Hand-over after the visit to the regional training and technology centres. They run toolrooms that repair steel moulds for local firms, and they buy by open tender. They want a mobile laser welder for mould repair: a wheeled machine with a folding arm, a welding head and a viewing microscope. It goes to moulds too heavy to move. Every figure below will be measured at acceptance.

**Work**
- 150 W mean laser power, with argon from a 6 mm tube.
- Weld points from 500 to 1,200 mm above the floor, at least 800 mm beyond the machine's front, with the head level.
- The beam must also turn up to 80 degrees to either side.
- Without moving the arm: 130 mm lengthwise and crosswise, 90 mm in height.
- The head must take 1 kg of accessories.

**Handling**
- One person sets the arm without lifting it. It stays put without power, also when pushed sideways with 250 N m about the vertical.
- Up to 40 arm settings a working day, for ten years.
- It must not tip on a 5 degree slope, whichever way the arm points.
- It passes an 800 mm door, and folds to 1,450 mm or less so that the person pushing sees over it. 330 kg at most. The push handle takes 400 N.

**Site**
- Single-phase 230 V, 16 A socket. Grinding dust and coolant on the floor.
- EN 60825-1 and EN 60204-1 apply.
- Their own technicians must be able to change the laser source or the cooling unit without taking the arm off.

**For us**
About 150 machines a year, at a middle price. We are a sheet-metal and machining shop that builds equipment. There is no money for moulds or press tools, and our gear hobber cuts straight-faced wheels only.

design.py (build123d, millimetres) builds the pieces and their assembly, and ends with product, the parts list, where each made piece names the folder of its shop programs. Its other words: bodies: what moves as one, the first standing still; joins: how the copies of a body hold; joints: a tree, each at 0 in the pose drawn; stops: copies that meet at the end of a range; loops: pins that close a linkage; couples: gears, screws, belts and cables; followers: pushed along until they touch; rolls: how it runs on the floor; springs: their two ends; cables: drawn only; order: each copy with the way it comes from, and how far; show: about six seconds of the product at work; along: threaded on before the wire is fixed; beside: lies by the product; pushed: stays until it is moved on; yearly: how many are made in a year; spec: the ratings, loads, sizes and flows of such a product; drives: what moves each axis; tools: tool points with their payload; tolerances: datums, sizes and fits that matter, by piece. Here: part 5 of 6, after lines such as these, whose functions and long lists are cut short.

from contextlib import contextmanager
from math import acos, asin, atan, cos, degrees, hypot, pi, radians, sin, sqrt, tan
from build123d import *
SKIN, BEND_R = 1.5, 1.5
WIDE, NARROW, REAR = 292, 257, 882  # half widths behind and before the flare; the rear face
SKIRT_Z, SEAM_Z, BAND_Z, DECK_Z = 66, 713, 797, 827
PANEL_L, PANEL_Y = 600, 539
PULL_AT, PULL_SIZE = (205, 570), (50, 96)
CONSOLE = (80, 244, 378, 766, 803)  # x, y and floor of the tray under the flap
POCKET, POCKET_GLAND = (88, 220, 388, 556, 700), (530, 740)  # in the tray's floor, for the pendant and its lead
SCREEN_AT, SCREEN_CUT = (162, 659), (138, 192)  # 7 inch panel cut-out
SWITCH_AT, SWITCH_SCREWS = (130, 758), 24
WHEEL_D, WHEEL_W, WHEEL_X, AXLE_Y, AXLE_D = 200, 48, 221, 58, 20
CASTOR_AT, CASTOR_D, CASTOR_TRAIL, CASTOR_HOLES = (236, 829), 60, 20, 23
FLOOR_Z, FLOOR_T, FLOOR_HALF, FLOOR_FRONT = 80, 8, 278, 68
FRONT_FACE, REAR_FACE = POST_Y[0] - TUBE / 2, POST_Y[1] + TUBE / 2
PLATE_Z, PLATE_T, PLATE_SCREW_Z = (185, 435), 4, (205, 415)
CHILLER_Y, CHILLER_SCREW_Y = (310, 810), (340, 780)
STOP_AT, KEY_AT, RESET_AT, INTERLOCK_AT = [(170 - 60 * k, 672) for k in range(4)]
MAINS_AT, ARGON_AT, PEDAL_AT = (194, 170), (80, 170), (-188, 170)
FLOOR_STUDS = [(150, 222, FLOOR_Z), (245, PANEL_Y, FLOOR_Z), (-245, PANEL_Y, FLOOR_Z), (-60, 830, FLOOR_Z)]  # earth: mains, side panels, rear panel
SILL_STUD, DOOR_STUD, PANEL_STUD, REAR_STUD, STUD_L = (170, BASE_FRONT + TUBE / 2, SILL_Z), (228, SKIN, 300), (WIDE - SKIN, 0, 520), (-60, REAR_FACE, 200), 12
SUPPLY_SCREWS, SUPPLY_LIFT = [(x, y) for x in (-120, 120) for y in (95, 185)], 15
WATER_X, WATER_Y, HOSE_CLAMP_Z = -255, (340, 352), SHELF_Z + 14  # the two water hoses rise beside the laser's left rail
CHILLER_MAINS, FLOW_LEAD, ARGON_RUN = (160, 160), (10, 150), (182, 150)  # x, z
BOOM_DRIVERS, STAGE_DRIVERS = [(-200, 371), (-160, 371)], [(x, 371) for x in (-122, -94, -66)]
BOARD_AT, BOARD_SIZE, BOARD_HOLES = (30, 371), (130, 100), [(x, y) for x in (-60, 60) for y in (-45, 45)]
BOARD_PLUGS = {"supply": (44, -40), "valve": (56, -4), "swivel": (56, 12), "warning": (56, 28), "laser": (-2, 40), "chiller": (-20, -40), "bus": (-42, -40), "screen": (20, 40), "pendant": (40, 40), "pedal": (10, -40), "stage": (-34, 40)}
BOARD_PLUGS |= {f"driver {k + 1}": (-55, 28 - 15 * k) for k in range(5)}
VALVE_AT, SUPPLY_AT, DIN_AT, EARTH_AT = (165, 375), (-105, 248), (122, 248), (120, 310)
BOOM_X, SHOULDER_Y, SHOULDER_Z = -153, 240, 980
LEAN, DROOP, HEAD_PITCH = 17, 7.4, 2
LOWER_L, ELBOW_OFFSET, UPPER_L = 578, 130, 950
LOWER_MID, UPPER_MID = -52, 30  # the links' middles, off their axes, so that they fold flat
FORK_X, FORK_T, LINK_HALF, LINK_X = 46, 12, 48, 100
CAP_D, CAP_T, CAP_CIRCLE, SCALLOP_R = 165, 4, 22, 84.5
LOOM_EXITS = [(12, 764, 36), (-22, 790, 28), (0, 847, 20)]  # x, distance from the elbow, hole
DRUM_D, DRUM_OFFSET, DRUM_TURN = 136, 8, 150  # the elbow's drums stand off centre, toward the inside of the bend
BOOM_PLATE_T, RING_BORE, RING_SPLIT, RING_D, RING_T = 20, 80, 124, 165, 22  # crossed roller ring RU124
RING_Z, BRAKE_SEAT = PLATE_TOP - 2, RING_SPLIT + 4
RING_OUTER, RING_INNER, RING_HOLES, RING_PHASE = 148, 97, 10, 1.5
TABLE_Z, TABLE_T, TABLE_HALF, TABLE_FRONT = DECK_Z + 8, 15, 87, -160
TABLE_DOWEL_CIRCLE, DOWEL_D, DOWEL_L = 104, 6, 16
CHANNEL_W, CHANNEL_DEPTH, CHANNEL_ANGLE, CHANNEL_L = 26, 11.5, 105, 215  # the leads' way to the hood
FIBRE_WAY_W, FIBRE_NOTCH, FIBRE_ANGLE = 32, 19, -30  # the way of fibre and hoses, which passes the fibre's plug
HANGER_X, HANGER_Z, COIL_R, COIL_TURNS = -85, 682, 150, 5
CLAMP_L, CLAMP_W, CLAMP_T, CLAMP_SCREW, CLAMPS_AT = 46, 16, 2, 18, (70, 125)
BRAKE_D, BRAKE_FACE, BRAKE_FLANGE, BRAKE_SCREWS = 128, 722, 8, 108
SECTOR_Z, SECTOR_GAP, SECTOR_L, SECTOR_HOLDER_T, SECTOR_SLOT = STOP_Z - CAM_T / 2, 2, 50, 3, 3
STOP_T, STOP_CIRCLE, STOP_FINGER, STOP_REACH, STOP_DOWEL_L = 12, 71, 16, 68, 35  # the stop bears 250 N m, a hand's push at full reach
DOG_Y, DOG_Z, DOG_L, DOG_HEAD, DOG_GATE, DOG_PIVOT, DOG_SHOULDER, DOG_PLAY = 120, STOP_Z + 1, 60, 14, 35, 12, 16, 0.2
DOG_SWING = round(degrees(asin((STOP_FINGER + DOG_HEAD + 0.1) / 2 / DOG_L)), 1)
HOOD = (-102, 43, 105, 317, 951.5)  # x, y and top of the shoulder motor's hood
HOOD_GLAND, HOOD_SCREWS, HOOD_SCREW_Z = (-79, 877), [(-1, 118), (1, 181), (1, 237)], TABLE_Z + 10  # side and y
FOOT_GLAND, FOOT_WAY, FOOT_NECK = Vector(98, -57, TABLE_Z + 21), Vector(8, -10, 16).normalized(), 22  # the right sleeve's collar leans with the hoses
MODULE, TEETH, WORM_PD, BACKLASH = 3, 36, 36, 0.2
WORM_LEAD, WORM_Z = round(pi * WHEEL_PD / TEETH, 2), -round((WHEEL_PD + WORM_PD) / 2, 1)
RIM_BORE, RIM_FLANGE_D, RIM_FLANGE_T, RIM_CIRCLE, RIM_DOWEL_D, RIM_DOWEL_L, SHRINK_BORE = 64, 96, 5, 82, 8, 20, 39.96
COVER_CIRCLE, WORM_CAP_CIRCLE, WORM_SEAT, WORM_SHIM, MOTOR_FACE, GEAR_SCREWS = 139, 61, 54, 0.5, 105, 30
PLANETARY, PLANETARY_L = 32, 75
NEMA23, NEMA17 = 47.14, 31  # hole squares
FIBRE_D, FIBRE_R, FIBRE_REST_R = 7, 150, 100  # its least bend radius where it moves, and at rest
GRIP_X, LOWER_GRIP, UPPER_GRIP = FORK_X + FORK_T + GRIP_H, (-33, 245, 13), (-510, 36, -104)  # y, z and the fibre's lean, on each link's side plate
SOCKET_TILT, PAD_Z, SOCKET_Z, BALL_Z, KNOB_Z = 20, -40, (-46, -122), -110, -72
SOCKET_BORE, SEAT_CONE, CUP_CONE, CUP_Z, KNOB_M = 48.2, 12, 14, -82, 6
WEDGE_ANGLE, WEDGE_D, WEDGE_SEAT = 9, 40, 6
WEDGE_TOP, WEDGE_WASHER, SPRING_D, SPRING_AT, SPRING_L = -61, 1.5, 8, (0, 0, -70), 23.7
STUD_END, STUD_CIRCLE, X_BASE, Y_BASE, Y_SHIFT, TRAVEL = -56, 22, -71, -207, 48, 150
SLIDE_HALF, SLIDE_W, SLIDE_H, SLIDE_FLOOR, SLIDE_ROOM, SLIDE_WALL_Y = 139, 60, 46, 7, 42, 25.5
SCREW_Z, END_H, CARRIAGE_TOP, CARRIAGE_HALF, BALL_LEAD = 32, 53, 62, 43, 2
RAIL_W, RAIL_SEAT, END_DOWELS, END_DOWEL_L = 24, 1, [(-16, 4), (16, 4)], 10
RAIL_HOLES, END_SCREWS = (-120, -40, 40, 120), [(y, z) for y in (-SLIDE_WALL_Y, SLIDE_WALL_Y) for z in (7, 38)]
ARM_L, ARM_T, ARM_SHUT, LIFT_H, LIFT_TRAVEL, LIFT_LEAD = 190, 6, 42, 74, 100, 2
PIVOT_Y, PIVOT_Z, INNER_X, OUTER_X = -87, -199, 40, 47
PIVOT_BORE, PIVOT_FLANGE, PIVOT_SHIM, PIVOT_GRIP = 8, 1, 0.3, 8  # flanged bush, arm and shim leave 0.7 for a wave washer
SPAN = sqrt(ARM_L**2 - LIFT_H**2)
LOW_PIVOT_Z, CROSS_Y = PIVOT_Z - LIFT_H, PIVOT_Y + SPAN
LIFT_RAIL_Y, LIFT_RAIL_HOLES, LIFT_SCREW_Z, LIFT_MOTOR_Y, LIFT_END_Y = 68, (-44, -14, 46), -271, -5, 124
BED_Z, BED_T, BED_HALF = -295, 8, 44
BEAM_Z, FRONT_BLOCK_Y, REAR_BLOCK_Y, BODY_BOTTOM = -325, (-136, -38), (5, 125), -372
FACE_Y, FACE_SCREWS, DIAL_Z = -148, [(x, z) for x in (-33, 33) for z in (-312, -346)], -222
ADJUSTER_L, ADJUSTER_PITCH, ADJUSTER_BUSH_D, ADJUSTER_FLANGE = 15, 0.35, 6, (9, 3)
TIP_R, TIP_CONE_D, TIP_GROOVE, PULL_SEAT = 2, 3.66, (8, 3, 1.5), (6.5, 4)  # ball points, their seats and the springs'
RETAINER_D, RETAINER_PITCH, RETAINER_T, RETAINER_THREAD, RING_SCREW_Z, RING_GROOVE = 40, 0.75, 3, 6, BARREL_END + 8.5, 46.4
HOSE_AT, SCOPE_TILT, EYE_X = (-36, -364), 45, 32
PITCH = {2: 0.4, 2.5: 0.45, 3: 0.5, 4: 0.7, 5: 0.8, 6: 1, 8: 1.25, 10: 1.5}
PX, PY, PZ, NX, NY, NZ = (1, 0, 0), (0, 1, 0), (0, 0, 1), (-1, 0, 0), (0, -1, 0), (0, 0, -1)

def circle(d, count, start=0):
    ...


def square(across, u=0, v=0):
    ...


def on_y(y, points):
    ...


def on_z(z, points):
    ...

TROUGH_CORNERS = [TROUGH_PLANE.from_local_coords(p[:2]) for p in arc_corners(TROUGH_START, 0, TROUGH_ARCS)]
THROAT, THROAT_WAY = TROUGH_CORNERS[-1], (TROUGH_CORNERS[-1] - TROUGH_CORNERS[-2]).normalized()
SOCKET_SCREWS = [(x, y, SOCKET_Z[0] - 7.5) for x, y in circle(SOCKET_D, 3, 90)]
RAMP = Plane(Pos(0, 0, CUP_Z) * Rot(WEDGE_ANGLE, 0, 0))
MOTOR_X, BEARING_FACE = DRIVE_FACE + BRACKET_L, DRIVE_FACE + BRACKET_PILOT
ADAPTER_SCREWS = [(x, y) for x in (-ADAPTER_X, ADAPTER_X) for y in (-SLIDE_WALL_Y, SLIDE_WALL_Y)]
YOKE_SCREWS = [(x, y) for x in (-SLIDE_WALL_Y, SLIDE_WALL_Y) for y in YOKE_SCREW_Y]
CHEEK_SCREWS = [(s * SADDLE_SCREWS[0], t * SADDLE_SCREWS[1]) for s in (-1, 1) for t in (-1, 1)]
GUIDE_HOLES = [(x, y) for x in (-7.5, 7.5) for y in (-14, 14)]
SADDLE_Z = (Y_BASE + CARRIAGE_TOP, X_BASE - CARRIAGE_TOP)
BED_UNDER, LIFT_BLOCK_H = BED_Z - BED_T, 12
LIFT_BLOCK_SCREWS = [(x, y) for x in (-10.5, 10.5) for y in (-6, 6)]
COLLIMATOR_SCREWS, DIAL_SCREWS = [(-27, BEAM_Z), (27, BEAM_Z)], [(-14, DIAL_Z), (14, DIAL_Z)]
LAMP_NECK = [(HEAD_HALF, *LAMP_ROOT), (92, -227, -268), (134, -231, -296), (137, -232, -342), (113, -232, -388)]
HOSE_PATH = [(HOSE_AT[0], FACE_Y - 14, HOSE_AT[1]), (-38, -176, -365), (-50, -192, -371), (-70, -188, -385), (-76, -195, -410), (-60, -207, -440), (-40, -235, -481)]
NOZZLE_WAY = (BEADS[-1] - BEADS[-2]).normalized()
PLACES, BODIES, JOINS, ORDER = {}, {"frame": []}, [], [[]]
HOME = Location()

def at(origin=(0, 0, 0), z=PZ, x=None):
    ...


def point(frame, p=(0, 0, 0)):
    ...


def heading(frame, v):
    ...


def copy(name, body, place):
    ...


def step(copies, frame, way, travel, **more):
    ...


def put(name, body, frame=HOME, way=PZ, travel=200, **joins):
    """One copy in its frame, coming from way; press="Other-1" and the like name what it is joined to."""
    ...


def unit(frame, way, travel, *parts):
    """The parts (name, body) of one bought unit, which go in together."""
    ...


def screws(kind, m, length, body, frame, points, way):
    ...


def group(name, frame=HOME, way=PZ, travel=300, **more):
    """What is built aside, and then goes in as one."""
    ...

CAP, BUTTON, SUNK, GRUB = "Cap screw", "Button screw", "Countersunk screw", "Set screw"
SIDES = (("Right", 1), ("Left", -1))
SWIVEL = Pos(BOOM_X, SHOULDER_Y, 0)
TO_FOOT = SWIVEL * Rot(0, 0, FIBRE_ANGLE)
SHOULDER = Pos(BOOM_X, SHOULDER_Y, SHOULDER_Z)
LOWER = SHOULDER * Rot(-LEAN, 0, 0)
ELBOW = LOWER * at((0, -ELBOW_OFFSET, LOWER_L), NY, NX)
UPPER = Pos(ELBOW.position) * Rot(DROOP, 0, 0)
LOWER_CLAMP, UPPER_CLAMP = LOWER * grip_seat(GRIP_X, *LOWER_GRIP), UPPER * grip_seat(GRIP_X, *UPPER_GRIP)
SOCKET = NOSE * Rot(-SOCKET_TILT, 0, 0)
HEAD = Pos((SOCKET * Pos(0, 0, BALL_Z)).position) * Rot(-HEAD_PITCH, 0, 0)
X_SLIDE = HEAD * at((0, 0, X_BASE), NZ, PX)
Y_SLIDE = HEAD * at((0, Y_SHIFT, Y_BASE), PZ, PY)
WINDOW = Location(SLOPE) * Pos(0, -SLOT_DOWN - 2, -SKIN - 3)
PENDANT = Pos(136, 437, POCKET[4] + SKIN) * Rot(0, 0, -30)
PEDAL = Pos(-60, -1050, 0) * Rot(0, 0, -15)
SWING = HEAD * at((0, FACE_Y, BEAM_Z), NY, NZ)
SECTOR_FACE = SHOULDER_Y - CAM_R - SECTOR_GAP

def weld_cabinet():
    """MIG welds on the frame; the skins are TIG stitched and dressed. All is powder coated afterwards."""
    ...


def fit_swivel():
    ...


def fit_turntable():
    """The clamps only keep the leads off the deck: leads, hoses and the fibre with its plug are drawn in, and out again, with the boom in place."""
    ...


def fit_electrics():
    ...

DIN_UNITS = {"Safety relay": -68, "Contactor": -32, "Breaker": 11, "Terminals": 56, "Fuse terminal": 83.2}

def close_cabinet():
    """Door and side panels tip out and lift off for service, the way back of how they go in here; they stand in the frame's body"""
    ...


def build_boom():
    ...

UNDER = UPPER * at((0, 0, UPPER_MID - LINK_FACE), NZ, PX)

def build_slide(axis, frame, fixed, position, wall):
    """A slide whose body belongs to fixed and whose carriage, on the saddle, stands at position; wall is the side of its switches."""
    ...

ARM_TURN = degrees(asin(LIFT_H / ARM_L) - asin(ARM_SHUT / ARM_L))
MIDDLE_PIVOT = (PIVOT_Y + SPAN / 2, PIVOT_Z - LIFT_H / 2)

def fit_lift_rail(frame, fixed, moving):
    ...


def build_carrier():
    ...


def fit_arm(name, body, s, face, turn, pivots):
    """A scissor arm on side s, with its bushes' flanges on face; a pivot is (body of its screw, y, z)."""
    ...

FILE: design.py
def build_stage():
    with group("ball joint and stage", SOCKET, NZ, 40):
        with group("ball joint"):
            put("Socket", "upper link", SOCKET)
            step([copy("Ball stud", "stage", HEAD)], SOCKET, PZ, 140, turn={"at": point(HEAD), "axis": list(PX), "angle": round(DROOP - SOCKET_TILT + HEAD_PITCH, 1)})
            with group("cup", SOCKET, PZ, 70):
                cup = put("Ball cup", "upper link", SOCKET)
                put("Wedge washer", "upper link", SOCKET * Location(RAMP), PZ, 20, glue=cup)  # its steel back is bonded to the ramp
            with group("wedge", SOCKET, PZ, 50):
                put("Ball wedge", "upper link", SOCKET)
                put("Wedge spring", "upper link", SOCKET * at(SPRING_AT, PY), PZ, 30)
            put("Wedge washer", "upper link", SOCKET * Pos(0, 0, WEDGE_TOP), PZ, 30)
            put("Ball knob", "upper link", SOCKET * at((0, WEDGE_SEAT - WEDGE_D / 2, KNOB_Z), NY), PZ, 24)
            put("Adapter plate", "stage", HEAD, NZ, 20)
            screws(CAP, 5, 16, "stage", HEAD, on_z(X_BASE + 6, circle(STUD_CIRCLE, 4, 45)), PZ)
        with group("x slide", HEAD, NZ, 30):
            build_slide("x", X_SLIDE, "stage", 0, -1)
            put("Saddle", "saddle", HEAD, NZ, 20)
            screws(CAP, 4, 16, "saddle", HEAD, on_z(SADDLE_Z[0] + 4.5, CHEEK_SCREWS), PZ)
        screws(CAP, 4, 16, "stage", HEAD, on_z(STUD_END - 6, ADAPTER_SCREWS), NZ)
        with group("y slide", HEAD, NZ, 30):
            build_slide("y", Y_SLIDE, "y slide", -Y_SHIFT, 1)
            fit_lift_rail(HEAD * at((0, LIFT_RAIL_Y, Y_BASE), NZ, NX), "y slide", "upper crosshead")
            put("Upper crosshead", "upper crosshead", HEAD * Pos(0, CROSS_Y, 0), NZ, 50)
            screws(SUNK, 3, 8, "upper crosshead", HEAD * Pos(0, CROSS_Y, 0), on_z(Y_BASE - LIFT_BLOCK_H - 5, LIFT_BLOCK_SCREWS), PZ)
            put("Front yoke", "y slide", HEAD, NZ, 40)
            screws(CAP, 4, 12, "y slide", HEAD, on_z(Y_BASE - 5.5, YOKE_SCREWS), PZ)
        screws(CAP, 4, 16, "saddle", HEAD, [(y, x, SADDLE_Z[1] - 4.5) for x, y in CHEEK_SCREWS], NZ)
        with group("carrier", HEAD, NZ, 100):
            build_carrier()
        for side, s in SIDES:
            inner, outer = f"{side.lower()} inner arm", f"{side.lower()} outer arm"
            fit_arm("Inner arm", inner, s, INNER_X, Rot(ARM_TURN, 0, 0) * Rot(0, 0, 180), [("carrier", PIVOT_Y, LOW_PIVOT_Z), ("upper crosshead", CROSS_Y, PIVOT_Z)])
            fit_arm("Outer arm", outer, s, OUTER_X, Rot(-ARM_TURN, 0, 0), [("y slide", PIVOT_Y, PIVOT_Z), ("lower crosshead", CROSS_Y, LOW_PIVOT_Z), (inner, *MIDDLE_PIVOT)])
        unit(HEAD, NY, 20, ("Hose spigot", "carrier"), ("Gas hose", "gas hose"), ("Gas nozzle", "gas hose", at(HOSE_PATH[-1], NOZZLE_WAY)))
    for x, y, z in SOCKET_SCREWS:
        screws(SUNK, 5, 16, "upper link", SOCKET, [(x, y, z)], (-x, -y, 0))


weld_cabinet()
fit_swivel()
fit_electrics()
fit_turntable()
build_boom()
build_stage()
close_cabinet()


# ================================================================ Pieces
STEEL, SHEET, ALU, ALU_SHEET = "mild steel S235", "steel DC01", "aluminium 6061-T6", "aluminium 5052-H32"
WHITE, BLACK, BARE = "#d9d9d0 paint", "#1d1d20 anodised", "aluminium"
MADE = {
    (STEEL, WHITE): "Floor, Base rail, Front rail, Front post right, Front post left, Rear post right, Rear post left, Top rail, Cross rail, Handle rail, Laser rail, Boom plate, Deck post, Dog seat, Stub axle, Door sill, Door hook",
    (SHEET, WHITE): "Right cheek, Left cheek, Cheek web, Right band, Left band, Rear band, Rear corner, Deck, Brow, Console tray, Pendant pocket, Deck well, Wheel house, Toe plate, Bulkhead, Door, Side panel, Rear panel, Flap, Motor hood, Fibre hanger",
    (STEEL, "zinc steel"): "Electric plate, Sector cam, Sector holder",
    ("structural steel S355", "zinc steel"): "Spindle, Stop dog, Stop ring",
    (ALU_SHEET, BARE): "Cable clamp",
    ("acrylic", "black plastic"): "Window",
    ("FR4", "green plastic"): "Motion board",
    (ALU, BARE): "Turntable, Shoulder foot, Shoulder housing, Elbow housing, Gear cover, Worm cap, Bearing spacer, Motor flange, Elbow block, Lower side plate, Upper side plate, Link spacer, Nose block, Socket cap",
    ("phosphor bronze", "bronze"): "Worm wheel, Ball cup",
    ("alloy steel 42CrMo4", "steel"): "Worm, Output shaft, Wheel hub",
    ("steel C45", "zinc steel"): "Hub",
    ("alloy steel 42CrMo4", "blackened steel"): "Socket, Ball stud, Ball wedge",
    (ALU_SHEET, WHITE): "Right lower cover, Left lower cover, Right upper cover, Left upper cover, Front strip, Back strip, Top strip, Under strip, Joint cap",
    ("PA12", WHITE): "Nose cap",
    ("PA12", "black plastic"): "Sleeve foot, Hose clamp, Fibre guide, Fibre clamp",
    ("PA12", "#77797b plastic"): "Elbow drum, Slotted drum",
    ("spring steel", "steel"): "Wedge spring, Pull spring",
    (ALU, BLACK): "Slide body, Idle end, Drive end, Motor bracket, Carriage, Slide strip, Adapter plate, Saddle, Front yoke, Upper crosshead, Lower crosshead, Pivot lug, Outer arm, Inner arm, Motor stand, Bearing stand, Bed plate, "
    "Front block, Rear block, Front side plate, Rear side plate, Face plate, Swing tube, Swing flange, Swing collar, Head block, Head cover, Mirror rocker, Mirror holder, Barrel, Lens ring",
}


def thread(male, points, way, d, length, pitch=None):
    return [{"male": male, "d": d, "pitch": pitch or PITCH[d], "from": list(p), "to": list(Vector(p) + Vector(way) * length)} for p in points]


def bought(name, finish, grams, threads=(), **more):
    return {"bought": name, "finish": finish, "grams": grams, **({"threads": threads} if threads else {}), **more}


ZERO, DARK, GREY, LIGHT = [(0, 0, 0)], "black plastic", "#8c9096 plastic", "#d5d6d3 paint"
WHEEL, CASTOR, SWIVEL_RING = "rubber-tyred wheel 200 x 48, bore 20, 200 kg", "machine castor with cast nylon wheel 60 x 34 and total-lock brake with non-swivelling pedal, 250 kg", "crossed roller bearing RU124, 80 x 165 x 22, preloaded, sealed"
GEARBOX, STEPPER = "planetary gearbox 60 mm, 32:1, 44 N m, 70 at peak, input with clamp coupling", "NEMA 23 closed-loop stepper motor 2.2 N m 4 A with multi-turn absolute encoder and 24 V power-off brake"
SMALL_STEPPER, BALL_SCREW = "NEMA 17 stepper motor 0.5 N m 1.5 A with 24 V power-off brake 0.25 N m", "ball screw 10 x 2 with flange nut"
LIFT_DRIVE, MICROSCOPE, HOSE = "NEMA 17 stepper motor 0.6 N m 2 A with Tr8 x 2 lead screw and bronze nut", "binocular microscope head 10x, 45 degrees", "ball-link gas hose 1/4 inch with brass nozzle"
FOOT_SWITCH, GUIDE = "two-stage foot switch 24 V with guard, emergency stop and armoured lead", "linear guide MGW12C with two blocks, 270 long, tapped from below"
BRAKE = "spring-applied power-off tooth brake 24 V 24 W, 400 N m, 240 teeth, bore 82, free of backlash"
BOUGHT = {
    "Tyre": bought(WHEEL, "#55534f rubber", 900, material="rubber"),
    "Wheel centre": bought(WHEEL, "#6c717c plastic", 650),
    "Axle washer": bought("large washer ISO 7093 M8", "zinc steel", 6),
    "Castor plate": bought(CASTOR, "blackened steel", 150),
    "Castor fork": bought(CASTOR, "blackened steel", 100),
    "Castor wheel": bought(CASTOR, DARK, 70),
    "Tube plug": bought("ribbed tube end plug 40 x 40", "#d9d9d0 plastic", 10, material="HDPE"),
    "Handle": bought("aluminium bar handle 440 mm", "#d8281c paint", 420),

    "Latch": bought("clip-in flush slam latch with sprung bolt", "#4b4b4d plastic", 40),
    "Latch bezel": bought("latch bezel 44 x 54", "chrome", 8),
    "Flush pull": bought("clip-in flush pull", "#3a3a3c plastic", 30),
    "Lock": bought("cam lock 19 mm with two keys", "chrome", 45, thread(True, ZERO, NZ, 19, 13, 1) + thread(False, [(0, 0, -14.5)], PZ, 4, 9)),
    "Lock nut": bought("panel nut M19 x 1", "zinc steel", 6, thread(False, ZERO, PZ, 19, 4, 1)),
    "Lock cam": bought("straight cam for lock", "zinc steel", 7),
    "Stop button": bought("emergency stop button 22 mm, two contacts", "#d8281c plastic", 60, thread(True, ZERO, NZ, 22, 12, 1)),
    "Key switch": bought("key switch 22 mm, 24 V", "chrome", 60, thread(True, ZERO, NZ, 22, 12, 1)),
    "Reset button": bought("push button 22 mm, 24 V", "#2a5fc0 plastic", 40, thread(True, ZERO, NZ, 22, 12, 1)),
    "Interlock socket": bought("four-pole panel socket 22 mm with bridging plug, 24 V", DARK, 45, thread(True, ZERO, NZ, 22, 12, 1)),
    "Emission lamp": bought("self-adhesive red LED bar 250 mm, 24 V 2 W", DARK, 40),
    "Switch nut": bought("panel nut M22 x 1", DARK, 3, thread(False, ZERO, PZ, 22, 4, 1)),
    "Cable gland": bought("cable gland M20 with strain relief", DARK, 12, thread(True, ZERO, NZ, 20, 9, 1.5)),
    "Gland nut": bought("gland nut M20 x 1.5", DARK, 3, thread(False, ZERO, PZ, 20, 4, 1.5)),
    "Gas inlet": bought("bulkhead push-in fitting for 6 mm tube", "brass", 22, thread(True, ZERO, NZ, 12, 16, 1)),
    "Inlet nut": bought("bulkhead nut M12 x 1", "brass", 3, thread(False, ZERO, PZ, 12, 4, 1)),
    "Switch block": bought("main switch, two poles, 230 V 32 A, with terminal shrouds", GREY, 140, thread(False, on_z(0, square(2 * SWITCH_SCREWS)), NZ, 4, 9)),
    "Switch plate": bought("legend plate 72 x 72", "#f0b018 plastic", 25),
    "Switch handle": bought("lockable rotary handle", "#c81820 plastic", 25),
    "Touchscreen": bought("7 inch touch panel 24 V 6 W, clip fixing", DARK, 560),
    "Pendant": bought("pendant with three-axis Hall joystick 0.5 to 4.5 V, four buttons and hold-to-run contact, 5 V", DARK, 450),
    "Pedal": bought(FOOT_SWITCH, DARK, 1100),
    "Pedal stop": bought(FOOT_SWITCH, "#d8281c plastic", 50),
    "Laser source": bought(f"QCW fibre laser 150 W, 48 V 1000 W, 19 inch 4U, with fans and 10 m QBH fibre, least bend radius {FIBRE_R} moving and {FIBRE_REST_R} at rest", "#b9bcc0 paint", 39000),
    "Chiller": bought("water chiller 230 V 600 W, 10 l, with pump, fan, flow switch, and filler, level glass and drain cock at its rear", "#c9ccd0 paint", 40000),
    "Laser supply": bought("power supply 230 V to 48 V 1000 W with fans and terminal cover", "aluminium", 1950, thread(False, [(x, y - 140, 0) for x, y in SUPPLY_SCREWS], PZ, 4, 10)),
    "Control supply": bought("power supply 230 V to 24 V 450 W with fan", "aluminium", 850),
    "Boom driver": bought("closed-loop stepper driver 24 V 5.6 A with brake output and RS-485", DARK, 280),
    "Stage driver": bought("stepper driver 24 V 2.2 A", DARK, 100),
    "Din rail": bought("DIN rail 35 x 7.5", "zinc steel", 65),
    "Breaker": bought("residual-current circuit breaker, two poles, 230 V 16 A, 30 mA, with rail clip", "#e4e4e0 plastic", 220),
    "Contactor": bought("contactor 25 A, coil 24 V, with rail clip", GREY, 480),
    "Safety relay": bought("two-channel safety relay 24 V, with rail clip", "#e8c820 plastic", 180),
    "Terminals": bought("terminal blocks L, N, PE, 24 V, with rail clip", GREY, 90),
    "Gas valve": bought("solenoid valve for argon, 24 V 5 W", "brass", 180),
    "Earth stud": bought("earth stud M4 with ring lug and toothed lock washer", "brass", 3, thread(True, ZERO, NZ, 4, 5)),
    "Fuse terminal": bought("fuse terminal 24 V with 4 A fuse and rail clip", DARK, 18),
    "Weld stud": bought("earthing weld stud M5 x 12 with ring lug and lock nut", "zinc steel", 5, material=STEEL),
    "Weld pin": bought("weld pin 6 x 8", WHITE, 2, material=STEEL),
    "Standoff": {"bought": "STANDOFF M3x10"},
    "Swivel outer ring": bought(SWIVEL_RING, "steel", 1550),
    "Swivel inner ring": bought(SWIVEL_RING, "steel", 1060, thread(False, on_z(0, circle(RING_INNER, RING_HOLES, RING_PHASE)), PZ, 5, RING_T)),
    **{name: {"bought": f"ISO2338 {d}x{length}"} for name, d, length in (("Dowel", DOWEL_D, DOWEL_L), ("Stop dowel", DOWEL_D, STOP_DOWEL_L), ("Rim dowel", RIM_DOWEL_D, RIM_DOWEL_L), ("End dowel", 3, END_DOWEL_L))},
    "Brake shim": bought("shim ring DIN 988 8 x 14 x 1", "steel", 0.8),
    "Sector switch": bought("inductive switch M8 x 1, 24 V, 4 mm on steel", "stainless steel", 14, thread(True, ZERO, PZ, 8, SECTOR_L, 1)),
    "Sector nut": bought("lock nut M8 x 1", "stainless steel", 3, thread(False, ZERO, PZ, 8, 4, 1)),
    "Supply spacer": bought("spacer 4.3 x 10 x 15", "aluminium", 3),
    "Bulkhead grommet": bought("membrane grommet 17 mm", "black rubber", 1, material="rubber"),
    "Brake magnet": bought(BRAKE, "blackened steel", 2500),
    "Brake armature": bought(BRAKE, "steel", 700),
    "Lift locknut": {"bought": "ISO4032 M5"},
    "Dog screw": bought("shoulder screw ISO 7379 12 x 16 with locking patch", "steel", 40, thread(True, [(0, 0, -DOG_SHOULDER)], NZ, 10, 16)),
    "Shoulder screw": bought("shoulder screw 6 x 8 with M5 x 8 and locking patch", "steel", 5, thread(True, [(0, 0, -PIVOT_GRIP)], NZ, 5, 8)),
    "Pivot bush": bought("flanged plain bush 6 x 8 x 7, PTFE lined", "bronze", 1.5),
    "Pivot shim": bought("shim ring DIN 988 6 x 12 x 0.3", "steel", 0.2),
    "Wave washer": {"bought": "DIN137 M6"},
    "Hood post": bought("hexagon spacer M4 x 100", "zinc steel", 34, thread(True, ZERO, NZ, 4, 8) + thread(False, [(0, 0, HOOD[4] - SKIN - TABLE_Z - TABLE_T)], NZ, 4, 10)),
    "Sleeve gland": bought("conduit gland M32", DARK, 20, thread(True, ZERO, NZ, 32, 7, 1.5)),
    "Sleeve nut": bought("gland nut M32 x 1.5", DARK, 6, thread(False, ZERO, PZ, 32, 4, 1.5)),
    "Key": bought("parallel key DIN 6885 A 12 x 8 x 40", "steel", 28),
    "Worm shim": bought("shim ring DIN 988 42 x 52 x 0.5", "steel", 3),
    "Support ring": bought("support ring DIN 988 25 x 35 x 2", "steel", 7),
    "Shaft seal": bought("lip seal 55 x 63 x 5", "black rubber", 8, material="rubber NBR"),
    "Output bearing inner": bought("ball bearing 6008-2RS", "steel", 80),
    "Output bearing outer": bought("ball bearing 6008-2RS", "steel", 115),
    "Worm bearing inner": bought("angular contact ball bearing 7205", "steel", 45),
    "Worm bearing outer": bought("angular contact ball bearing 7205", "steel", 85),
    "Planetary case": bought(GEARBOX, "aluminium", 750, thread(False, on_z(PLANETARY_L, square(NEMA23)), NZ, 4, 10)),
    "Planetary output": bought(GEARBOX, "steel", 330),
    "Planetary input": bought(GEARBOX, "steel", 80),
    "Boom motor": bought(STEPPER, DARK, 1350),
    "Boom rotor": bought(STEPPER, "steel", 350),
    "Release button": bought("snap-in push button 24 mm with green LED, 24 V", "#18241c plastic", 12),
    "Exit grommet": bought("grommet 40 mm", "black rubber", 4, material="rubber"),
    "Wire grommet": bought("grommet 32 mm", "black rubber", 3, material="rubber"),
    "Small grommet": bought("grommet 24 mm", "black rubber", 3, material="rubber"),
    "Ball knob": bought("knurled clamp screw M6 x 20 with hardened domed point", DARK, 50, thread(True, ZERO, PZ, KNOB_M, 20)),
    "Wedge washer": bought("thrust washer 28 x 48 x 1.5, PTFE lined", "steel", 13),
    "Slide rail": bought(GUIDE, "steel", 400, thread(False, [(x, 0, 0) for x in RAIL_HOLES], PZ, 4, 7)),
    "Slide block": bought(GUIDE, "steel", 71, thread(False, on_z(14, GUIDE_HOLES), NZ, 3, 4)),
    "Lift rail": bought("linear guide MGW9C, 108 long", "steel", 98),
    "Lift block": bought("linear guide MGW9C, 108 long", "steel", 40, thread(False, on_z(LIFT_BLOCK_H, LIFT_BLOCK_SCREWS), NZ, 3, 3.5)),
    "Ball screw": bought(BALL_SCREW, "steel", 180, thread(True, [(0, 0, BEARING_FACE)], PZ, 8, 7, 1)),
    "Ball nut": bought(BALL_SCREW, "steel", 50),
    "Bearing locknut": bought("bearing locknut M8 x 1", "blackened steel", 4, thread(False, ZERO, PZ, 8, 6, 1)),
    "Coupling": bought("flexible beam coupling 5 to 6 with clamp hubs", "aluminium", 10),
    "Slide motor": bought(SMALL_STEPPER, DARK, 390, thread(False, on_z(0, square(NEMA17)), PZ, 3, 6)),
    "Slide rotor": bought(SMALL_STEPPER, "steel", 90),
    "Lift motor": bought(LIFT_DRIVE, DARK, 290, thread(False, on_z(0, square(NEMA17)), PZ, 3, 6)),
    "Lift screw": bought(LIFT_DRIVE, "steel", 120, thread(True, [(0, 0, LIFT_MOTOR_Y - LIFT_END_Y - 11)], NZ, 5, 22)),
    "Lift nut": bought(LIFT_DRIVE, "bronze", 12),
    "Lift knob": bought("knurled knob 28 mm, M5", DARK, 14, thread(False, ZERO, PZ, 5, 17)),
    "Thrust ring": bought("thrust ball bearing F5-12M, 5 x 12 x 4", "steel", 1.5),
    "Thrust washer": bought("thrust ball bearing F5-12M, 5 x 12 x 4", "steel", 0.7),
    "Limit switch": bought("flat inductive limit switch 24 V, 2 mm on all metals", DARK, 8),
    "Slide switch": bought("inductive limit switch M5 with lock nut, 24 V, 1.5 mm on all metals", "stainless steel", 5, thread(True, ZERO, NZ, 5, 8.7, 0.5)),
    "Switch spacer": bought("spacer 3.2 x 7 x 1", "aluminium", 0.1),
    "Lift spacer": bought("spacer 3.2 x 7 x 3", "aluminium", 0.3),
    "Plate spacer": bought("spacer 3.2 x 6 x 12", BLACK, 0.7),
    **{f"{name} bearing {part}": {"bought": f"BEARING {size}"} for name, size in (("Fixed", 698), ("Idle", 626), ("Lift", 625)) for part in ("inner", "outer")},
    "Swing bush": bought("plain bush 35 x 39 x 20, PTFE lined", "bronze", 35),
    "Swing lever": bought("adjustable clamping lever M6 x 16, 40 long", DARK, 30, thread(True, ZERO, NZ, 6, 16)),
    "Dial": bought("round display with rotary ring, 5 V", DARK, 70, thread(False, [(x, 0, 0) for x, _ in DIAL_SCREWS], PZ, 3, 6)),
    "Beam expander": bought("zoom beam expander for 1080 nm", BLACK, 180),
    "Expander drive": bought("stepper drive for the beam expander, 24 V, with its driver built in", DARK, 130),
    "Collimator": bought("collimator f 50 with QBH socket and clamp ring", BLACK, 260),
    "Fibre plug": bought("QBH fibre connector, water cooled, with interlock", "stainless steel", 240),
    "Mirror": bought("dichroic mirror 30 x 2, 45 degrees, 1080 nm", "clear", 3, material="glass"),
    "Filter": bought("infrared blocking filter 34 x 2", "clear", 4, material="glass"),
    "Shutter": bought("liquid-crystal shutter 34 mm", "clear", 6, material="glass"),
    "Shutter ring": bought("push-in retaining clip for a 34 mm bore", "blackened steel", 1),
    "Lens retainer": bought("threaded retaining ring M40 x 0.75", BLACK, 3, thread(True, ZERO, PZ, RETAINER_D, RETAINER_T, RETAINER_PITCH)),
    "Focus lens": bought("focus lens 38 mm, f 150", "clear", 16, material="glass"),
    "Cover glass": bought("cover glass 38 x 2", "clear", 5, material="glass"),
    "Lens cushion": {"bought": "ORING 34x2"},
    "Adjuster": bought("knurled adjusting screw M4 x 0.35, 15 long, with ball point", DARK, 5, thread(True, ZERO, NZ, 4, ADJUSTER_L - TIP_R, ADJUSTER_PITCH)),
    "Adjuster bush": bought("flanged press-in bush M4 x 0.35, 6 across", "brass", 2, thread(False, [(0, 0, ADJUSTER_FLANGE[1])], NZ, 4, 8.5, ADJUSTER_PITCH)),
    "Pull screw": bought("knurled screw M3 x 16 with locking patch", "brass", 2, thread(True, ZERO, NZ, 3, 16)),
    "Microscope screw": bought("knurled screw M4 x 16", "brass", 4, thread(True, ZERO, NZ, 4, 16)),
    "Air fitting": bought("twin push-in elbow M5", "blackened steel", 18, thread(True, ZERO, PX, 5, 6)),
    "Gas fitting": bought("push-in fitting M10 x 1 for 6 mm tube, with sealing ring", "brass", 9, thread(True, ZERO, NZ, 10, 7, 1)),
    "Gas seal": {"bought": "ORING 10x1.5"},
    "Microscope": bought(MICROSCOPE, LIGHT, 720),
    "Eyepiece": bought(MICROSCOPE, DARK, 110),
    "Lamp": bought("gooseneck LED lamp 24 V 3 W", "aluminium", 190, thread(True, LAMP_NECK[:1], NX, 6, 8)),
    "Hose spigot": bought(HOSE, "#d8742c plastic", 3, thread(True, [(HOSE_AT[0], FACE_Y, HOSE_AT[1])], PY, 10, 9)),
    "Gas hose": bought(HOSE, "#2a35b0 plastic", 30),
    "Gas nozzle": bought(HOSE, "brass", 28),
}
STANDARD = {CAP: "ISO4762", BUTTON: "ISO7380", SUNK: "ISO10642", GRUB: "ISO4026"}
PIECES = {name: {"folder": name.lower().replace(" ", "_"), "material": material, "finish": finish} for (material, finish), names in MADE.items() for name in names.split(", ")}
PIECES |= BOUGHT
PIECES |= {name: {"bought": f"{STANDARD[name.rpartition(' ')[0]]} {name.rpartition(' ')[2]}"} for name in PLACES if name.rpartition(" ")[0] in STANDARD and name not in PIECES}
PIECES |= {name: piece | {"finish": "blackened steel"} for name, piece in PIECES.items() if name.startswith(CAP)}


# ================================================================ Motion
def joint(name, kind, on, moves, frame, where, axis, span=None, **more):
    return {"name": name, "type": kind, "on": on, "moves": moves, "at": point(frame, where), "axis": heading(frame, axis), **({"range": span} if span else {}), **more}


def pivot(s, y, z):
    return (s * OUTER_X, y, z)


# Z is the 100 mm by which the scissor opens, from 42 to 142; its joint and range are the 59 mm of the driven crosshead
LIFT_RANGE = [round(sqrt(ARM_L**2 - h**2) - SPAN, 1) for h in (ARM_SHUT + LIFT_TRAVEL, ARM_SHUT)]
JOINTS = [
    # Swung by hand while a button on the nose draws the brake's teeth apart; in mesh they lock it against 400 N m, in steps of 1.5 degrees.
    # The reach switch lets current to the brake only with the boom drawn in (the head 1.35 m out at most), and while the sector switch reports the left side
    # it stops the shoulder's driver there; both are wired past the controller. The centre of mass then stays 115 mm inside the wheels, which is a tilt of 10 degrees.
    # The controller also keeps the lean backward under 150 N m; should that fail, 70 mm and 6 degrees are left with the boom to the right.
    joint("swivel", "hinge", "frame", "turret", SWIVEL, (0, 0, RING_Z + RING_T / 2), PZ, [-180, 180], holds_by=["Brake magnet-1", "Brake armature-1"]),
    joint("stop dog", "hinge", "frame", "dog", SWIVEL, (0, DOG_Y, DOG_Z + STOP_T / 2), NZ, [0, 2 * DOG_SWING]),
    joint("shoulder", "hinge", "turret", "lower link", SHOULDER, (0, 0, 0), PX, [LEAN - 80, LEAN + 45]),
    joint("elbow", "hinge", "lower link", "upper link", ELBOW, (0, 0, 0), PX, [-57, 70]),
    *[joint(f"{name} {part}", "hinge", on, f"{name} {part}", box, (0, y, WORM_Z), PY) for name, on, box in (("shoulder", "turret", SHOULDER), ("elbow", "lower link", ELBOW)) for part, y in (("worm", 0), ("rotor", MOTOR_FACE + PLANETARY_L + 38))],
    # Half a turn of the knob frees the ball; knob, wedge and cup are drawn tight and have no joints of their own
    joint("ball", "ball", "upper link", "stage", HEAD, (0, 0, 0), PZ, {"tilt": [-30, 30], "lean": [-30, 30], "turn": [-180, 180]}, holds_by=["Ball cup-1", "Ball stud-1"]),
    joint("x", "slide", "stage", "saddle", X_SLIDE, (0, 0, SLIDE_FLOOR + 7), PX, [-TRAVEL / 2, TRAVEL / 2]),
    joint("x screw", "hinge", "stage", "x screw", X_SLIDE, (BEARING_FACE - 6, 0, SCREW_Z), PX),
    joint("y", "slide", "saddle", "y slide", Y_SLIDE, (-Y_SHIFT, 0, SLIDE_FLOOR + 7), PX, [-Y_SHIFT - TRAVEL / 2, TRAVEL / 2 - Y_SHIFT]),
    joint("y screw", "hinge", "y slide", "y screw", Y_SLIDE, (BEARING_FACE - 6, 0, SCREW_Z), PX),
    *[joint(f"{side.lower()} outer arm", "hinge", "y slide", f"{side.lower()} outer arm", HEAD, pivot(s, PIVOT_Y, PIVOT_Z), PX) for side, s in SIDES],
    *[joint(f"{side.lower()} inner arm", "hinge", f"{side.lower()} outer arm", f"{side.lower()} inner arm", HEAD, pivot(s, *MIDDLE_PIVOT), PX) for side, s in SIDES],
    joint("carrier", "hinge", "right inner arm", "carrier", HEAD, pivot(1, PIVOT_Y, LOW_PIVOT_Z), PX),
    joint("upper crosshead", "slide", "y slide", "upper crosshead", HEAD, (0, CROSS_Y, Y_BASE - 6), PY, [LIFT_RANGE[0] - 1, LIFT_RANGE[1] + 1]),
    joint("z lift", "slide", "carrier", "lower crosshead", HEAD, (0, CROSS_Y, BED_Z + 6), PY, LIFT_RANGE),
    joint("z screw", "hinge", "carrier", "z screw", HEAD, (0, LIFT_END_Y + 2, LIFT_SCREW_Z), PY),
    joint("flap", "slide", "frame", "flap", HOME, (*PULL_AT, DECK_Z), PZ, [0, 60], comes_out=True),  # it lies on the deck, placed by four pins, and is lifted by its pull
    joint("gas hose", "hinge", "carrier", "gas hose", HEAD, HOSE_PATH[0], PX, [0, 28], holds_by=["Hose spigot-1", "Gas hose-1"]),
    # The hose is first bent clear of the head; the clamp lever is drawn tight and has no joint of its own
    joint("swing", "hinge", "carrier", "head", SWING, (0, 0, -20), PZ, [-90, 90], after={"gas hose": 28}, holds_by=["Swing lever-1", "Swing flange-1"]),
]
for side, s in (("right", 1), ("left", -1)):
    JOINTS += [
        joint(f"{side} wheel", "hinge", "frame", f"{side} wheel", HOME, (s * (WHEEL_X + WHEEL_W / 2), AXLE_Y, WHEEL_D / 2), PX),
        joint(f"{side} castor", "hinge", "frame", f"{side} castor", HOME, (s * CASTOR_AT[0], CASTOR_AT[1], FLOOR_Z - FLOOR_T - 6), PZ),
        joint(f"{side} castor wheel", "hinge", f"{side} castor", f"{side} castor wheel", HOME, (s * CASTOR_AT[0], CASTOR_AT[1] + CASTOR_TRAIL, CASTOR_D / 2), PX),
    ]
LOOPS = [{"between": pair, "at": point(HEAD, pivot(s, y, z)), "axis": list(PX)} for pair, s, y, z in (
    *[([f"{side.lower()} outer arm", "lower crosshead"], s, CROSS_Y, LOW_PIVOT_Z) for side, s in SIDES],
    *[([f"{side.lower()} inner arm", "upper crosshead"], s, CROSS_Y, PIVOT_Z) for side, s in SIDES],
    (["left inner arm", "carrier"], -1, PIVOT_Y, LOW_PIVOT_Z),
)]
COUPLES = [
    *[{"follows": f"{name} worm", "drive": name, "ratio": -TEETH, "between": [f"Worm-{k}", f"Worm wheel-{k}"]} for k, name in ((1, "shoulder"), (2, "elbow"))],
    *[{"follows": f"{name} rotor", "drive": f"{name} worm", "ratio": PLANETARY, "between": [f"Planetary input-{k}", f"Planetary output-{k}"], "unit": True} for k, name in ((1, "shoulder"), (2, "elbow"))],
    {"follows": "x screw", "drive": "x", "ratio": -360 / BALL_LEAD, "between": ["Ball screw-1", "Ball nut-1"], "unit": True},
    {"follows": "y screw", "drive": "y", "ratio": 360 / BALL_LEAD, "between": ["Ball screw-2", "Ball nut-2"], "unit": True},
    {"follows": "z screw", "drive": "z lift", "ratio": -360 / LIFT_LEAD, "between": ["Lift screw-1", "Lift nut-1"], "unit": True},
]
# Boom: 1.45 N m at 400 rpm x 32 x 0.94 x 36 x 0.40 = 630 N m, limited to 600 by the drivers. X, Y: 0.3 N m x 0.9 on a 2 mm lead, limited by the bearings; their brakes hold 785 N. Z: 0.42 N m x 0.38 on a 2 mm lead.
DRIVES = [
    *[{"joint": name, "by": [f"Boom motor-{k}", f"Boom rotor-{k}"], "rated": 600, "peak": 600, "speed": 2, "brake": True} for k, name in ((1, "shoulder"), (2, "elbow"))],
    *[{"joint": name, "by": [f"Slide motor-{k}", f"Slide rotor-{k}"], "rated": 400, "peak": 800, "speed": 15, "brake": True} for k, name in ((1, "x"), (2, "y"))],
    {"joint": "z lift", "by": ["Lift motor-1", "Lift screw-1"], "rated": 500, "peak": 700, "speed": 6},
]


# ================================================================ Cables and hoses
def cable(d, finish, *legs, bend=3.4, bows=False):
    """A cable round its corners, at up to bend diameters' radius; a leg is (body, frame, corner, corner, ...).
    If it bows, it passes from body to body along each leg's first bend, else along the straight before it."""
    bodies, corners = zip(*[(body, (frame * Pos(*p)).position) for body, frame, *points in legs for p in points])
    runs = [b - a for a, b in zip(corners, corners[1:])]
    sharp = [0, *[tan(radians(a.get_angle(b)) / 2) for a, b in zip(runs, runs[1:])], 0]
    through = [(bodies[0], corners[0], runs[0])]
    for k in range(1, len(runs)):
        radius = min(bend * d, *[runs[j].length / (sharp[j] + sharp[j + 1]) for j in (k - 1, k)])
        through += [(bodies[j if bows else k], corners[k] + runs[j].normalized() * (s * radius * sharp[k]), runs[j]) for j, s in ((k - 1, -1), (k, 1))]
    through.append((bodies[-1], corners[-1], runs[-1]))
    kept = [a for a, b in zip(through, through[1:]) if (a[1] - b[1]).length > 1] + through[-1:]
    return {"d": d, "finish": finish, "through": [[body, point(Pos(p)), heading(HOME, way)] for body, p, way in kept]}


def inside(*corners):
    return ("frame", HOME, *corners)


def to_lane(terminal, y):
    """From a terminal on the electric plate straight out to a lane in front of it."""
    return terminal, (terminal[0], y, terminal[2])


def jumper(d, finish, a, b, y):
    return cable(d, finish, inside(*to_lane(a, y), *to_lane(b, y)[::-1]))


def din(name, side, x=0):
    return (DIN_AT[0] + DIN_UNITS[name] + x, PLATE_FACE - DIN_SHOULDER[name], DIN_AT[1] + side * 32)


def down_to(stud):
    return point(at(stud), (0, 0, 50)), point(at(stud), STUD_TIP)


def board(plug):
    x, z = BOARD_PLUGS[plug]
    return (BOARD_AT[0] + x, PLATE_FACE - 17, BOARD_AT[1] + z)


def up_the_spindle(start, lane, across, *rest):
    """From the cabinet through the swivel into the turntable's channel."""
    x, y, _ = point(TO_HOOD, (18, across, 0))
    side = BOOM_X - 56 - across
    return inside(*start, (side, lane, 610), (side, lane, 674), (side, y + across - 20, 674), (x, y, 674)), ("turret", TO_HOOD, (18, across, CHANNEL_Z), *[(along, across, z) for along, z in rest])


def up_the_fibre_way(back, across, low):
    """A hose's way up the spindle beside the fibre guide, and out through the notch into the sleeve foot."""
    beside = Vector(7 - back, across, back / 2).rotate(Axis.Z, FIBRE_ANGLE)
    rise = (HOSE_RISE[0] - back, HOSE_RISE[1] + across)
    return inside(point(TO_FOOT, (*rise, low))), ("turret", TO_FOOT, (*rise, TABLE_Z - 17 + back), (62, rise[1], TABLE_Z - 2 + back)), ("turret", SWIVEL, FOOT_GLAND + beside, SLEEVE_START + beside)


def through_the_boom():
    """The fibre's way: up its guide, out of the funnel to the lower clamp, and in a free bow past the inside of the elbow's hub to the upper clamp."""
    shoulder = ("turret", SWIVEL, *TROUGH_CORNERS[1:-1]), ("lower link", SWIVEL, THROAT + THROAT_WAY * 40), ("lower link", LOWER_CLAMP, (0, 0, -70), (0, 0, 170))
    return *shoulder, ("upper link", UPPER, (83, 5, -15)), ("upper link", UPPER_CLAMP, (0, 0, -160), (0, 0, 32)), ("upper link", UPPER, (GRIP_X + 3, REJOIN[1], UPPER_MID))


def fibre_coil():
    """The corners of the turns that hang on the hanger, from behind to the front."""
    corners = circle(2 * sqrt(2) * COIL_R, 4, -45)[::-1] * COIL_TURNS
    return [(HANGER_X + x, 60 - 2 * k, HANGER_Z + 7 - COIL_R + z) for k, (x, z) in enumerate(corners[:-1])]


def slack_loop(start, out, port):
    """A loop that lets a conduit slide out of the face plate as the head swings."""
    x, z = port
    return ("carrier", HEAD, start, (out, *start[1:]), (out, 50, z - 15), (x - 2, 50, z), (x, FLEX_TAIL, z))


def up_the_link(x, r):
    """Round the shoulder's hub into a lower cover."""
    return ("lower link", LOWER, (x, -r, 20), (x, LOWER_MID, 140), (x, LOWER_MID, BRANCH_U))


def over_the_elbow(x, r):
    return ("lower link", LOWER, (x, r + DRUM_OFFSET - ELBOW_OFFSET, LOWER_L + r)), ("upper link", UPPER, (x, -2, r + 8), (x, -110, UPPER_MID))


def out_of_the_link(k, side, lean, run=95, below=(50,)):
    """From a cover through the side plate's window and a grommet of the under strip."""
    x, a, _ = LOOM_EXITS[k]
    return ("upper link", UNDER, (side * 80, a - 60 * lean - run, -55), (x, a - 60 * lean, -60), *[(x, a + z * lean, z) for z in below])


PLATE_FACE, CHANNEL_Z = FRONT_FACE - PLATE_T, TABLE_Z + (CLAMP_T + CHANNEL_DEPTH) / 2
BRANCH_U, BRANCH_A, STUD_TIP, SUPPLY_TERMINALS_Z = 185, 560, (0, 0, STUD_L), FLOOR_Z + SUPPLY_LIFT + 22
DIN_SHOULDER = {"Safety relay": 90, "Contactor": 64, "Breaker": 52, "Terminals": 26, "Fuse terminal": 38}
RUBBER, PVC, WATER, ARGON, EARTH, FIBRE, FLEX = "black rubber", "grey plastic", "#1f7fe0 plastic", "black plastic", "#8fb81e plastic", "#26262a plastic", "stainless steel"
DRIVERS = [(x + 8, PLATE_FACE - 86, z) for x, z in BOOM_DRIVERS] + [(x + 4, PLATE_FACE - 65, z) for x, z in STAGE_DRIVERS]
on_driver = lambda k, z: (*DRIVERS[k][:2], DRIVERS[k][2] + z)
SUPPLY_TERMINAL = lambda z: (SUPPLY_AT[0] + 94, PLATE_FACE - 20, SUPPLY_AT[1] + z)
TO_HOOD, INTO_HOOD = SWIVEL * Rot(0, 0, CHANNEL_ANGLE), ((212, CHANNEL_Z), (212, 938))
SLEEVE_START, PEDAL_SPLIT, FLEX_TAIL = FOOT_GLAND + FOOT_WAY * FOOT_NECK, (25, 135, 190), FRONT_BLOCK_Y[0] + 75
HOSE_RISE, WATER_PLACES, ARGON_PLACE = (2, 9.2), [(5.5, 0), (0, 3.2)], (0, -3.2)  # the bundle in the spindle, and each hose's place in it
HOSE_LANE, SLEEVE_END, REJOIN = LINK_X - CAP_T - 7.5, (82, -70, 110), (78, -570, 33)  # between these two points the hoses run in a thin sleeve, outboard of the fibre
HOSE_BIGHT = on_z(15, [(HOSE_LANE, -275), (-15, -320), (-15, -440), (HOSE_LANE, -485), (82, -535)])
GLAND_IN = lambda x: ("turret", SWIVEL, (HOOD_GLAND[0] + x, 152, 938), (HOOD_GLAND[0] + x, 135, HOOD_GLAND[1]), (HOOD_GLAND[0] + x, HOOD[2] - 14, HOOD_GLAND[1]))
STAGE_LOOM, MAIN_END, WIRE_END = (-94, 120, 480), (0, 290, BEAM_Z), (-30, 235, -352)
MOTOR_PLUG = MOTOR_FACE + PLANETARY_L + 64

# Rails
#   230 V 11 A: mains cord 3 x 2.5 mm2, main switch, 16 A residual-current breaker, terminals; from there the chiller (3 A), the 24 V supply (2.3 A) and, by the contactor, the laser's supply (5 A).
#   48 V 21 A: laser supply to laser source, 2 x 6 mm2.
#   24 V 19 A: control supply, by the 4 A fuse, to safety relay and motion board (3.1 A) and, by the contactor's third pole, to the five drivers (15 A at most, 2.5 mm2).
#   Earth: from the terminals to the electric plate and to the welded frame; door, side panels and rear panel have a stud and a lead each.
#   5 V 0.5 A and 15 V 20 mA: made on the motion board, for its controller, the joystick, the dial and the drivers' inputs, and for the shutter and the laser's set-point.
# Loads
#   Shoulder and elbow motors (4 A) with encoders and brakes: boom drivers 1 and 2 (5.6 A, with encoder input and brake output), one hybrid cable each.
#   They report position and faults to the motion board by RS-485; with these and the home switches it keeps the head off cabinet and floor.
#   X, Y and Z motors (1.5 and 2 A): stage drivers 1 to 3 (2.2 A), by the stage loom in the left sleeve.
#   Brakes of the X and Y motors (0.2 A each, from the safety relay's output): motion board, by the same loom.
#   Six limit switches, two home switches, the reach switch, two release buttons, the fibre plug's interlock, dial, shutter, lamp and expander drive: motion board, by the stage loom.
#   Swivel brake (1 A, from the safety relay's output), sector switch, emission lamp, gas valve, pendant, pedal, touchscreen and the chiller's flow switch: motion board, one cable each. The fans are part of their units.
#   Laser source: one cable from the motion board, with RS-232 for settings and faults, 0 to 10 V for power and pulse shape, the trigger and the ready line.
# Safety
#   The stop buttons on the rear panel and on the pedal's guard, the key switch and the room's interlock lie in both channels of the safety relay. It drops the
#   contactor and opens the laser's own safety input: laser and drivers go dead and all brakes close. It closes again only by the reset button, through the contactor's mirror contact.
#   The swivel brake's current runs from the safety relay through a relay contact on the board, and only then to the controller's switch; that relay pulls in
#   while a release button is pressed and the reach switch sees the boom drawn in. The shoulder's driver runs forward only while sector switch or reach switch feeds its limit input.
#   The drivers' step inputs are fed through the pendant's hold-to-run contact. A broken core puts a joystick line outside 0.5 to 4.5 V or opens that contact, and nothing moves.
#   The trigger's current runs from the safety relay through flow switch, fibre plug, shutter lead and pedal to the laser, and only then to the controller's switch.
#   The emission lamp and the lamps in the release buttons are wired to the safety relay's output.
CABLES = [
    # Mains and earth
    cable(10, RUBBER, inside((1000, 465, 5), (817, 456, 5), (600, 540, 5), (380, 800, 5), (370, 1060, 5), (MAINS_AT[0], 1060, 40), (MAINS_AT[0], 990, MAINS_AT[1]), (MAINS_AT[0], 100, MAINS_AT[1]), (MAINS_AT[0], 100, 620), (225, 130, 690), (225, SWITCH_AT[0], SWITCH_AT[1] - 23)), bend=9),
    cable(8, PVC, inside((210, SWITCH_AT[0] + 10, SWITCH_AT[1] - 23), (210, 140, 690), (133, 120, 600), *to_lane(din("Breaker", 1), 120)[::-1])),
    jumper(6, PVC, din("Breaker", -1), din("Terminals", -1, -2), 150),
    jumper(6, PVC, din("Terminals", 1, -16), din("Contactor", 1, 14), 140),
    jumper(6, PVC, din("Terminals", -1, -16), SUPPLY_TERMINAL(-32), 105),
    jumper(3, EARTH, din("Terminals", 1, 16), (EARTH_AT[0], PLATE_FACE - 8, EARTH_AT[1]), 170),
    cable(3, EARTH, inside(*to_lane(din("Terminals", -1, 20), 186), (150, 186, 185), *down_to(FLOOR_STUDS[0]))),
    cable(3, EARTH, inside(point(at(DOOR_STUD, PY), STUD_TIP), (DOOR_STUD[0], 60, DOOR_STUD[2]), (190, 130, 260), *down_to(SILL_STUD))),
    *[cable(3, EARTH, inside((s * (PANEL_STUD[0] - STUD_L), PANEL_Y, PANEL_STUD[2]), (s * 250, PANEL_Y, PANEL_STUD[2]), (s * 235, PANEL_Y - 120, 320), *down_to(stud))) for s, stud in zip((1, -1), FLOOR_STUDS[1:])],
    cable(3, EARTH, inside(point(at(REAR_STUD, NY), STUD_TIP), (REAR_STUD[0], 840, REAR_STUD[2]), (20, 835, 170), *down_to(FLOOR_STUDS[3]))),
    cable(7, PVC, inside(*to_lane(din("Contactor", -1, 14), 130), (138, 130, 175), (138, 130, SUPPLY_TERMINALS_Z))),
    cable(7, PVC, inside(*to_lane(din("Terminals", -1, 12), 165), *on_y(165, [CHILLER_MAINS]), *on_y(CHILLER_Y[0], [CHILLER_MAINS]))),
    cable(9, RUBBER, inside((138, 100, SUPPLY_TERMINALS_Z), (138, 100, 180), (170, 80, 240), (170, 80, 520), (170, FRONT_FACE - 3, 520))),
    # 24 V and the stop circuit
    jumper(5, PVC, SUPPLY_TERMINAL(32), din("Contactor", 1, -14), 118),
    jumper(4, PVC, SUPPLY_TERMINAL(20), din("Fuse terminal", 1), 108),
    jumper(4, PVC, din("Fuse terminal", -1), din("Safety relay", -1, 5), 112),
    jumper(4, PVC, din("Safety relay", 1, -5), board("supply"), 112),
    jumper(3, PVC, din("Safety relay", -1, -5), din("Contactor", -1, -14), 130),
    jumper(5, PVC, din("Contactor", -1), on_driver(4, -24), 96),
    *[jumper(4.5, PVC, on_driver(k + 1, -24), on_driver(k, -24), 128) for k in range(4)],
    cable(5, PVC, inside((STOP_AT[0], REAR - 42, STOP_AT[1]), (STOP_AT[0], 100, STOP_AT[1]), (64, 100, 600), *to_lane(din("Safety relay", 1, 5), 100)[::-1])),
    *[jumper(4, PVC, (a - 5, REAR - 42, z), (b + 5, REAR - 42, z), 815) for (a, z), (b, _) in ((STOP_AT, KEY_AT), (KEY_AT, RESET_AT), (RESET_AT, INTERLOCK_AT))],
    cable(4, RUBBER, inside(*to_lane(din("Safety relay", -1), PEDAL_SPLIT[1] - 40), (PEDAL_SPLIT[0], PEDAL_SPLIT[1] - 40, PEDAL_SPLIT[2]), PEDAL_SPLIT)),
    jumper(4, PVC, din("Safety relay", 1), (50, FRONT_FACE - 3, 520), 124),
    # From the motion board
    *[jumper(3, PVC, board(f"driver {k + 1}"), on_driver(k, 0), 112 + 6 * k) for k in range(5)],
    jumper(3, PVC, board("bus"), on_driver(1, -12), 104),
    jumper(3, PVC, on_driver(1, -12), on_driver(0, -12), 128),
    cable(4, PVC, inside(*to_lane(board("warning"), 130), (95, 130, 690)), ("frame", WINDOW, (95, 0, -50), (95, 0, -8))),
    cable(4, PVC, inside(*to_lane(board("swivel"), 190), (80, 190, 470), (80, 190, 745), (-40, SHOULDER_Y, 745), (BOOM_X + BRAKE_D / 2, SHOULDER_Y, 745))),
    cable(3, PVC, inside(*to_lane(board("swivel"), 196), (76, 196, 455), (-120, 196, 455), (-120, 196, 660), (-120, 95, 660), (BOOM_X, 95, SECTOR_Z), (BOOM_X, SECTOR_FACE - SECTOR_L, SECTOR_Z))),
    cable(5, RUBBER, inside(*to_lane(board("pedal"), PEDAL_SPLIT[1] - 50), (PEDAL_SPLIT[0], PEDAL_SPLIT[1] - 50, PEDAL_SPLIT[2]), PEDAL_SPLIT)),
    jumper(4, PVC, board("valve"), (VALVE_AT[0], PLATE_FACE - 62, VALVE_AT[1]), 150),
    jumper(6, PVC, board("laser"), (30, FRONT_FACE - 3, 520), 170),
    cable(4, PVC, inside(*to_lane(board("chiller"), 180), *on_y(180, [FLOW_LEAD]), *on_y(CHILLER_Y[0], [FLOW_LEAD]))),
    cable(6, PVC, inside(*to_lane(board("screen"), 160), (15, 160, 700), (15, SCREEN_AT[1], 700), (*SCREEN_AT, 700), (*SCREEN_AT, CONSOLE[4] - 26.5))),
    cable(6, RUBBER, inside(*to_lane(board("pendant"), 145), (40, 145, 672), (40, POCKET_GLAND[0], 672), (40, *POCKET_GLAND), (130, *POCKET_GLAND), (150, POCKET_GLAND[0], 790)), ("frame", PENDANT, (0, 130, 88), (0, 130, 15), (0, 110, 15))),  # its spare 2 m lie coiled in the pocket
    cable(7, RUBBER, inside(PEDAL_SPLIT, (PEDAL_SPLIT[0], 185, 172), (PEDAL_AT[0], 190, PEDAL_AT[1]), (PEDAL_AT[0], 980, PEDAL_AT[1]), (-175, 1000, 3.5), (-180, 880, 3.5), (-190, 730, 3.5), (-229, 632, 3.5), (-335, 458, 3.5), (-362, 257, 3.5), (-365, 82, 3.5), (-250, -70, 3.5), (-83, -166, 3.5), (0, -289, 3.5), (0, -430, 3.5), (-75, -497, 3.5), (-130, -700, 3.5)), ("frame", PEDAL, (0, 70, 10), (0, 0, 10)), bend=12),
    # The fibre's spare length hangs as a coil; a free loop takes the swivel's twist, and what slides through the guide as the shoulder moves
    cable(FIBRE_D, FIBRE, inside((120, FRONT_FACE - 23, 590), (120, 64, 590), (120, 64, 285), (HANGER_X - COIL_R, 60, 285), *fibre_coil()[1:], (HANGER_X + COIL_R, 20, 230), (HANGER_X - COIL_R, 78, 230), (HANGER_X - COIL_R, 78, 440),
          point(SWIVEL, TROUGH_CORNERS[0] - Vector(0, 0, 55))), *through_the_boom(), bend=(FIBRE_R + 25) / FIBRE_D, bows=True),
    # Up the swivel to the right sleeve; the water runs behind the electrics, with no joint on its way
    *[cable(6, WATER, inside((-172, y, 390), (WATER_X, y, 390), (WATER_X, y, 664), (x, y, 664)), *up_the_fibre_way(*place, 664), bend=5) for x, y, place in zip((-150, -142), WATER_Y, WATER_PLACES)],
    cable(6, ARGON, inside((ARGON_AT[0], REAR - 16, ARGON_AT[1]), (ARGON_AT[0], 840, ARGON_AT[1]), *on_y(840, [ARGON_RUN]), *on_y(120, [ARGON_RUN]), (VALVE_AT[0], 110, 325), (VALVE_AT[0], PLATE_FACE - 12, 325), (VALVE_AT[0], PLATE_FACE - 12, VALVE_AT[1] - 22))),
    cable(6, ARGON, inside((VALVE_AT[0], PLATE_FACE - 12, VALVE_AT[1] + 22), (VALVE_AT[0], PLATE_FACE - 12, 450), (100, 135, 470), (-140, 135, 560)), *up_the_fibre_way(*ARGON_PLACE, 715), bend=12),
    # Up the swivel to the hood: shoulder motor, elbow motor, stage loom
    cable(8, RUBBER, *up_the_spindle([*to_lane(on_driver(0, 28), 110), (DRIVERS[0][0], 110, 520)], 110, -8.6, (180, CHANNEL_Z)), ("turret", SHOULDER, (-38, 180, WORM_Z), (-33, MOTOR_PLUG - 10, WORM_Z))),
    cable(8, RUBBER, *up_the_spindle([*to_lane(on_driver(1, 28), 98), (DRIVERS[1][0], 98, 520)], 98, -0.5, *INTO_HOOD), GLAND_IN(5), bend=3),
    cable(9, RUBBER, *up_the_spindle([STAGE_LOOM, (*STAGE_LOOM[:2], 540)], 120, 8.2, *INTO_HOOD), GLAND_IN(-5), bend=3),
    *[cable(4, RUBBER, inside(*to_lane(end, STAGE_LOOM[1]), (*STAGE_LOOM[:2], 455), STAGE_LOOM)) for end in (*[on_driver(k, 22) for k in (2, 3, 4)], board("stage"))],
    # The sleeves are slit along their length
    # On the right, water and argon alone go round shoulder and elbow; a bight in the upper link takes up what the drum pays out
    cable(24, RUBBER, ("turret", SWIVEL, SLEEVE_START, SLEEVE_START + FOOT_WAY * 40, (80, -104, 965)), ("lower link", LOWER, (80, -92, 15), (80, -71, 73), SLEEVE_END), bend=3.05),
    cable(14, RUBBER, ("lower link", LOWER, SLEEVE_END, (HOSE_LANE, -68, BRANCH_U)), *over_the_elbow(HOSE_LANE, 70), ("upper link", UPPER, *HOSE_BIGHT, (82, REJOIN[1], UPPER_MID)), bend=5, bows=True),
    # The fibre joins them for the loop to the head, which swings out as wide as its bend radius asks
    cable(24, RUBBER, ("upper link", UPPER, REJOIN), out_of_the_link(0, 1, 0.38, 98, (22, 42)), ("stage", HEAD, (50, 165, -108)), ("carrier", HEAD, (340, 335, -112), (95, 640, -400), (0, 325, BEAM_Z), MAIN_END), bend=(FIBRE_R + 10) / 24, bows=True),
    # On the left, the elbow motor's cable and the stage loom
    cable(20, RUBBER, ("turret", SWIVEL, (HOOD_GLAND[0], HOOD[2] - 14, HOOD_GLAND[1]), (-79, 60, 875), (-79, -10, TABLE_Z + 28), (-79, -72, 905)), up_the_link(-80, 71), bend=5),
    cable(8, RUBBER, ("lower link", LOWER, (-80, LOWER_MID, BRANCH_U), (-80, LOWER_MID, 230)), ("lower link", ELBOW, (33, MOTOR_PLUG + 60, WORM_Z), (33, MOTOR_PLUG + 10, WORM_Z))),
    cable(20, RUBBER, ("lower link", LOWER, (-80, LOWER_MID, BRANCH_U + 5)), *over_the_elbow(-80, 72), ("upper link", UPPER, (-80, -BRANCH_A, UPPER_MID)), bend=3.6),
    cable(20, RUBBER, ("upper link", UPPER, (-80, -BRANCH_A, UPPER_MID)), out_of_the_link(1, -1, 0.4), ("stage", HEAD, (45, 130, -40), (78, 140, -120)), ("carrier", HEAD, (80, 225, -215), (72, 355, -275), (-30, 345, -352), WIRE_END), bend=5),
    cable(14, RUBBER, ("upper link", UPPER, (-80, -BRANCH_A, UPPER_MID)), out_of_the_link(2, -1, 0), ("stage", HEAD, (52, 130, -70), (62, 130, -200)), ("y slide", HEAD, (62, 170, -330), (30, 290, -375), (-25, 335, -280), (-8, 275, -198)), bend=5),
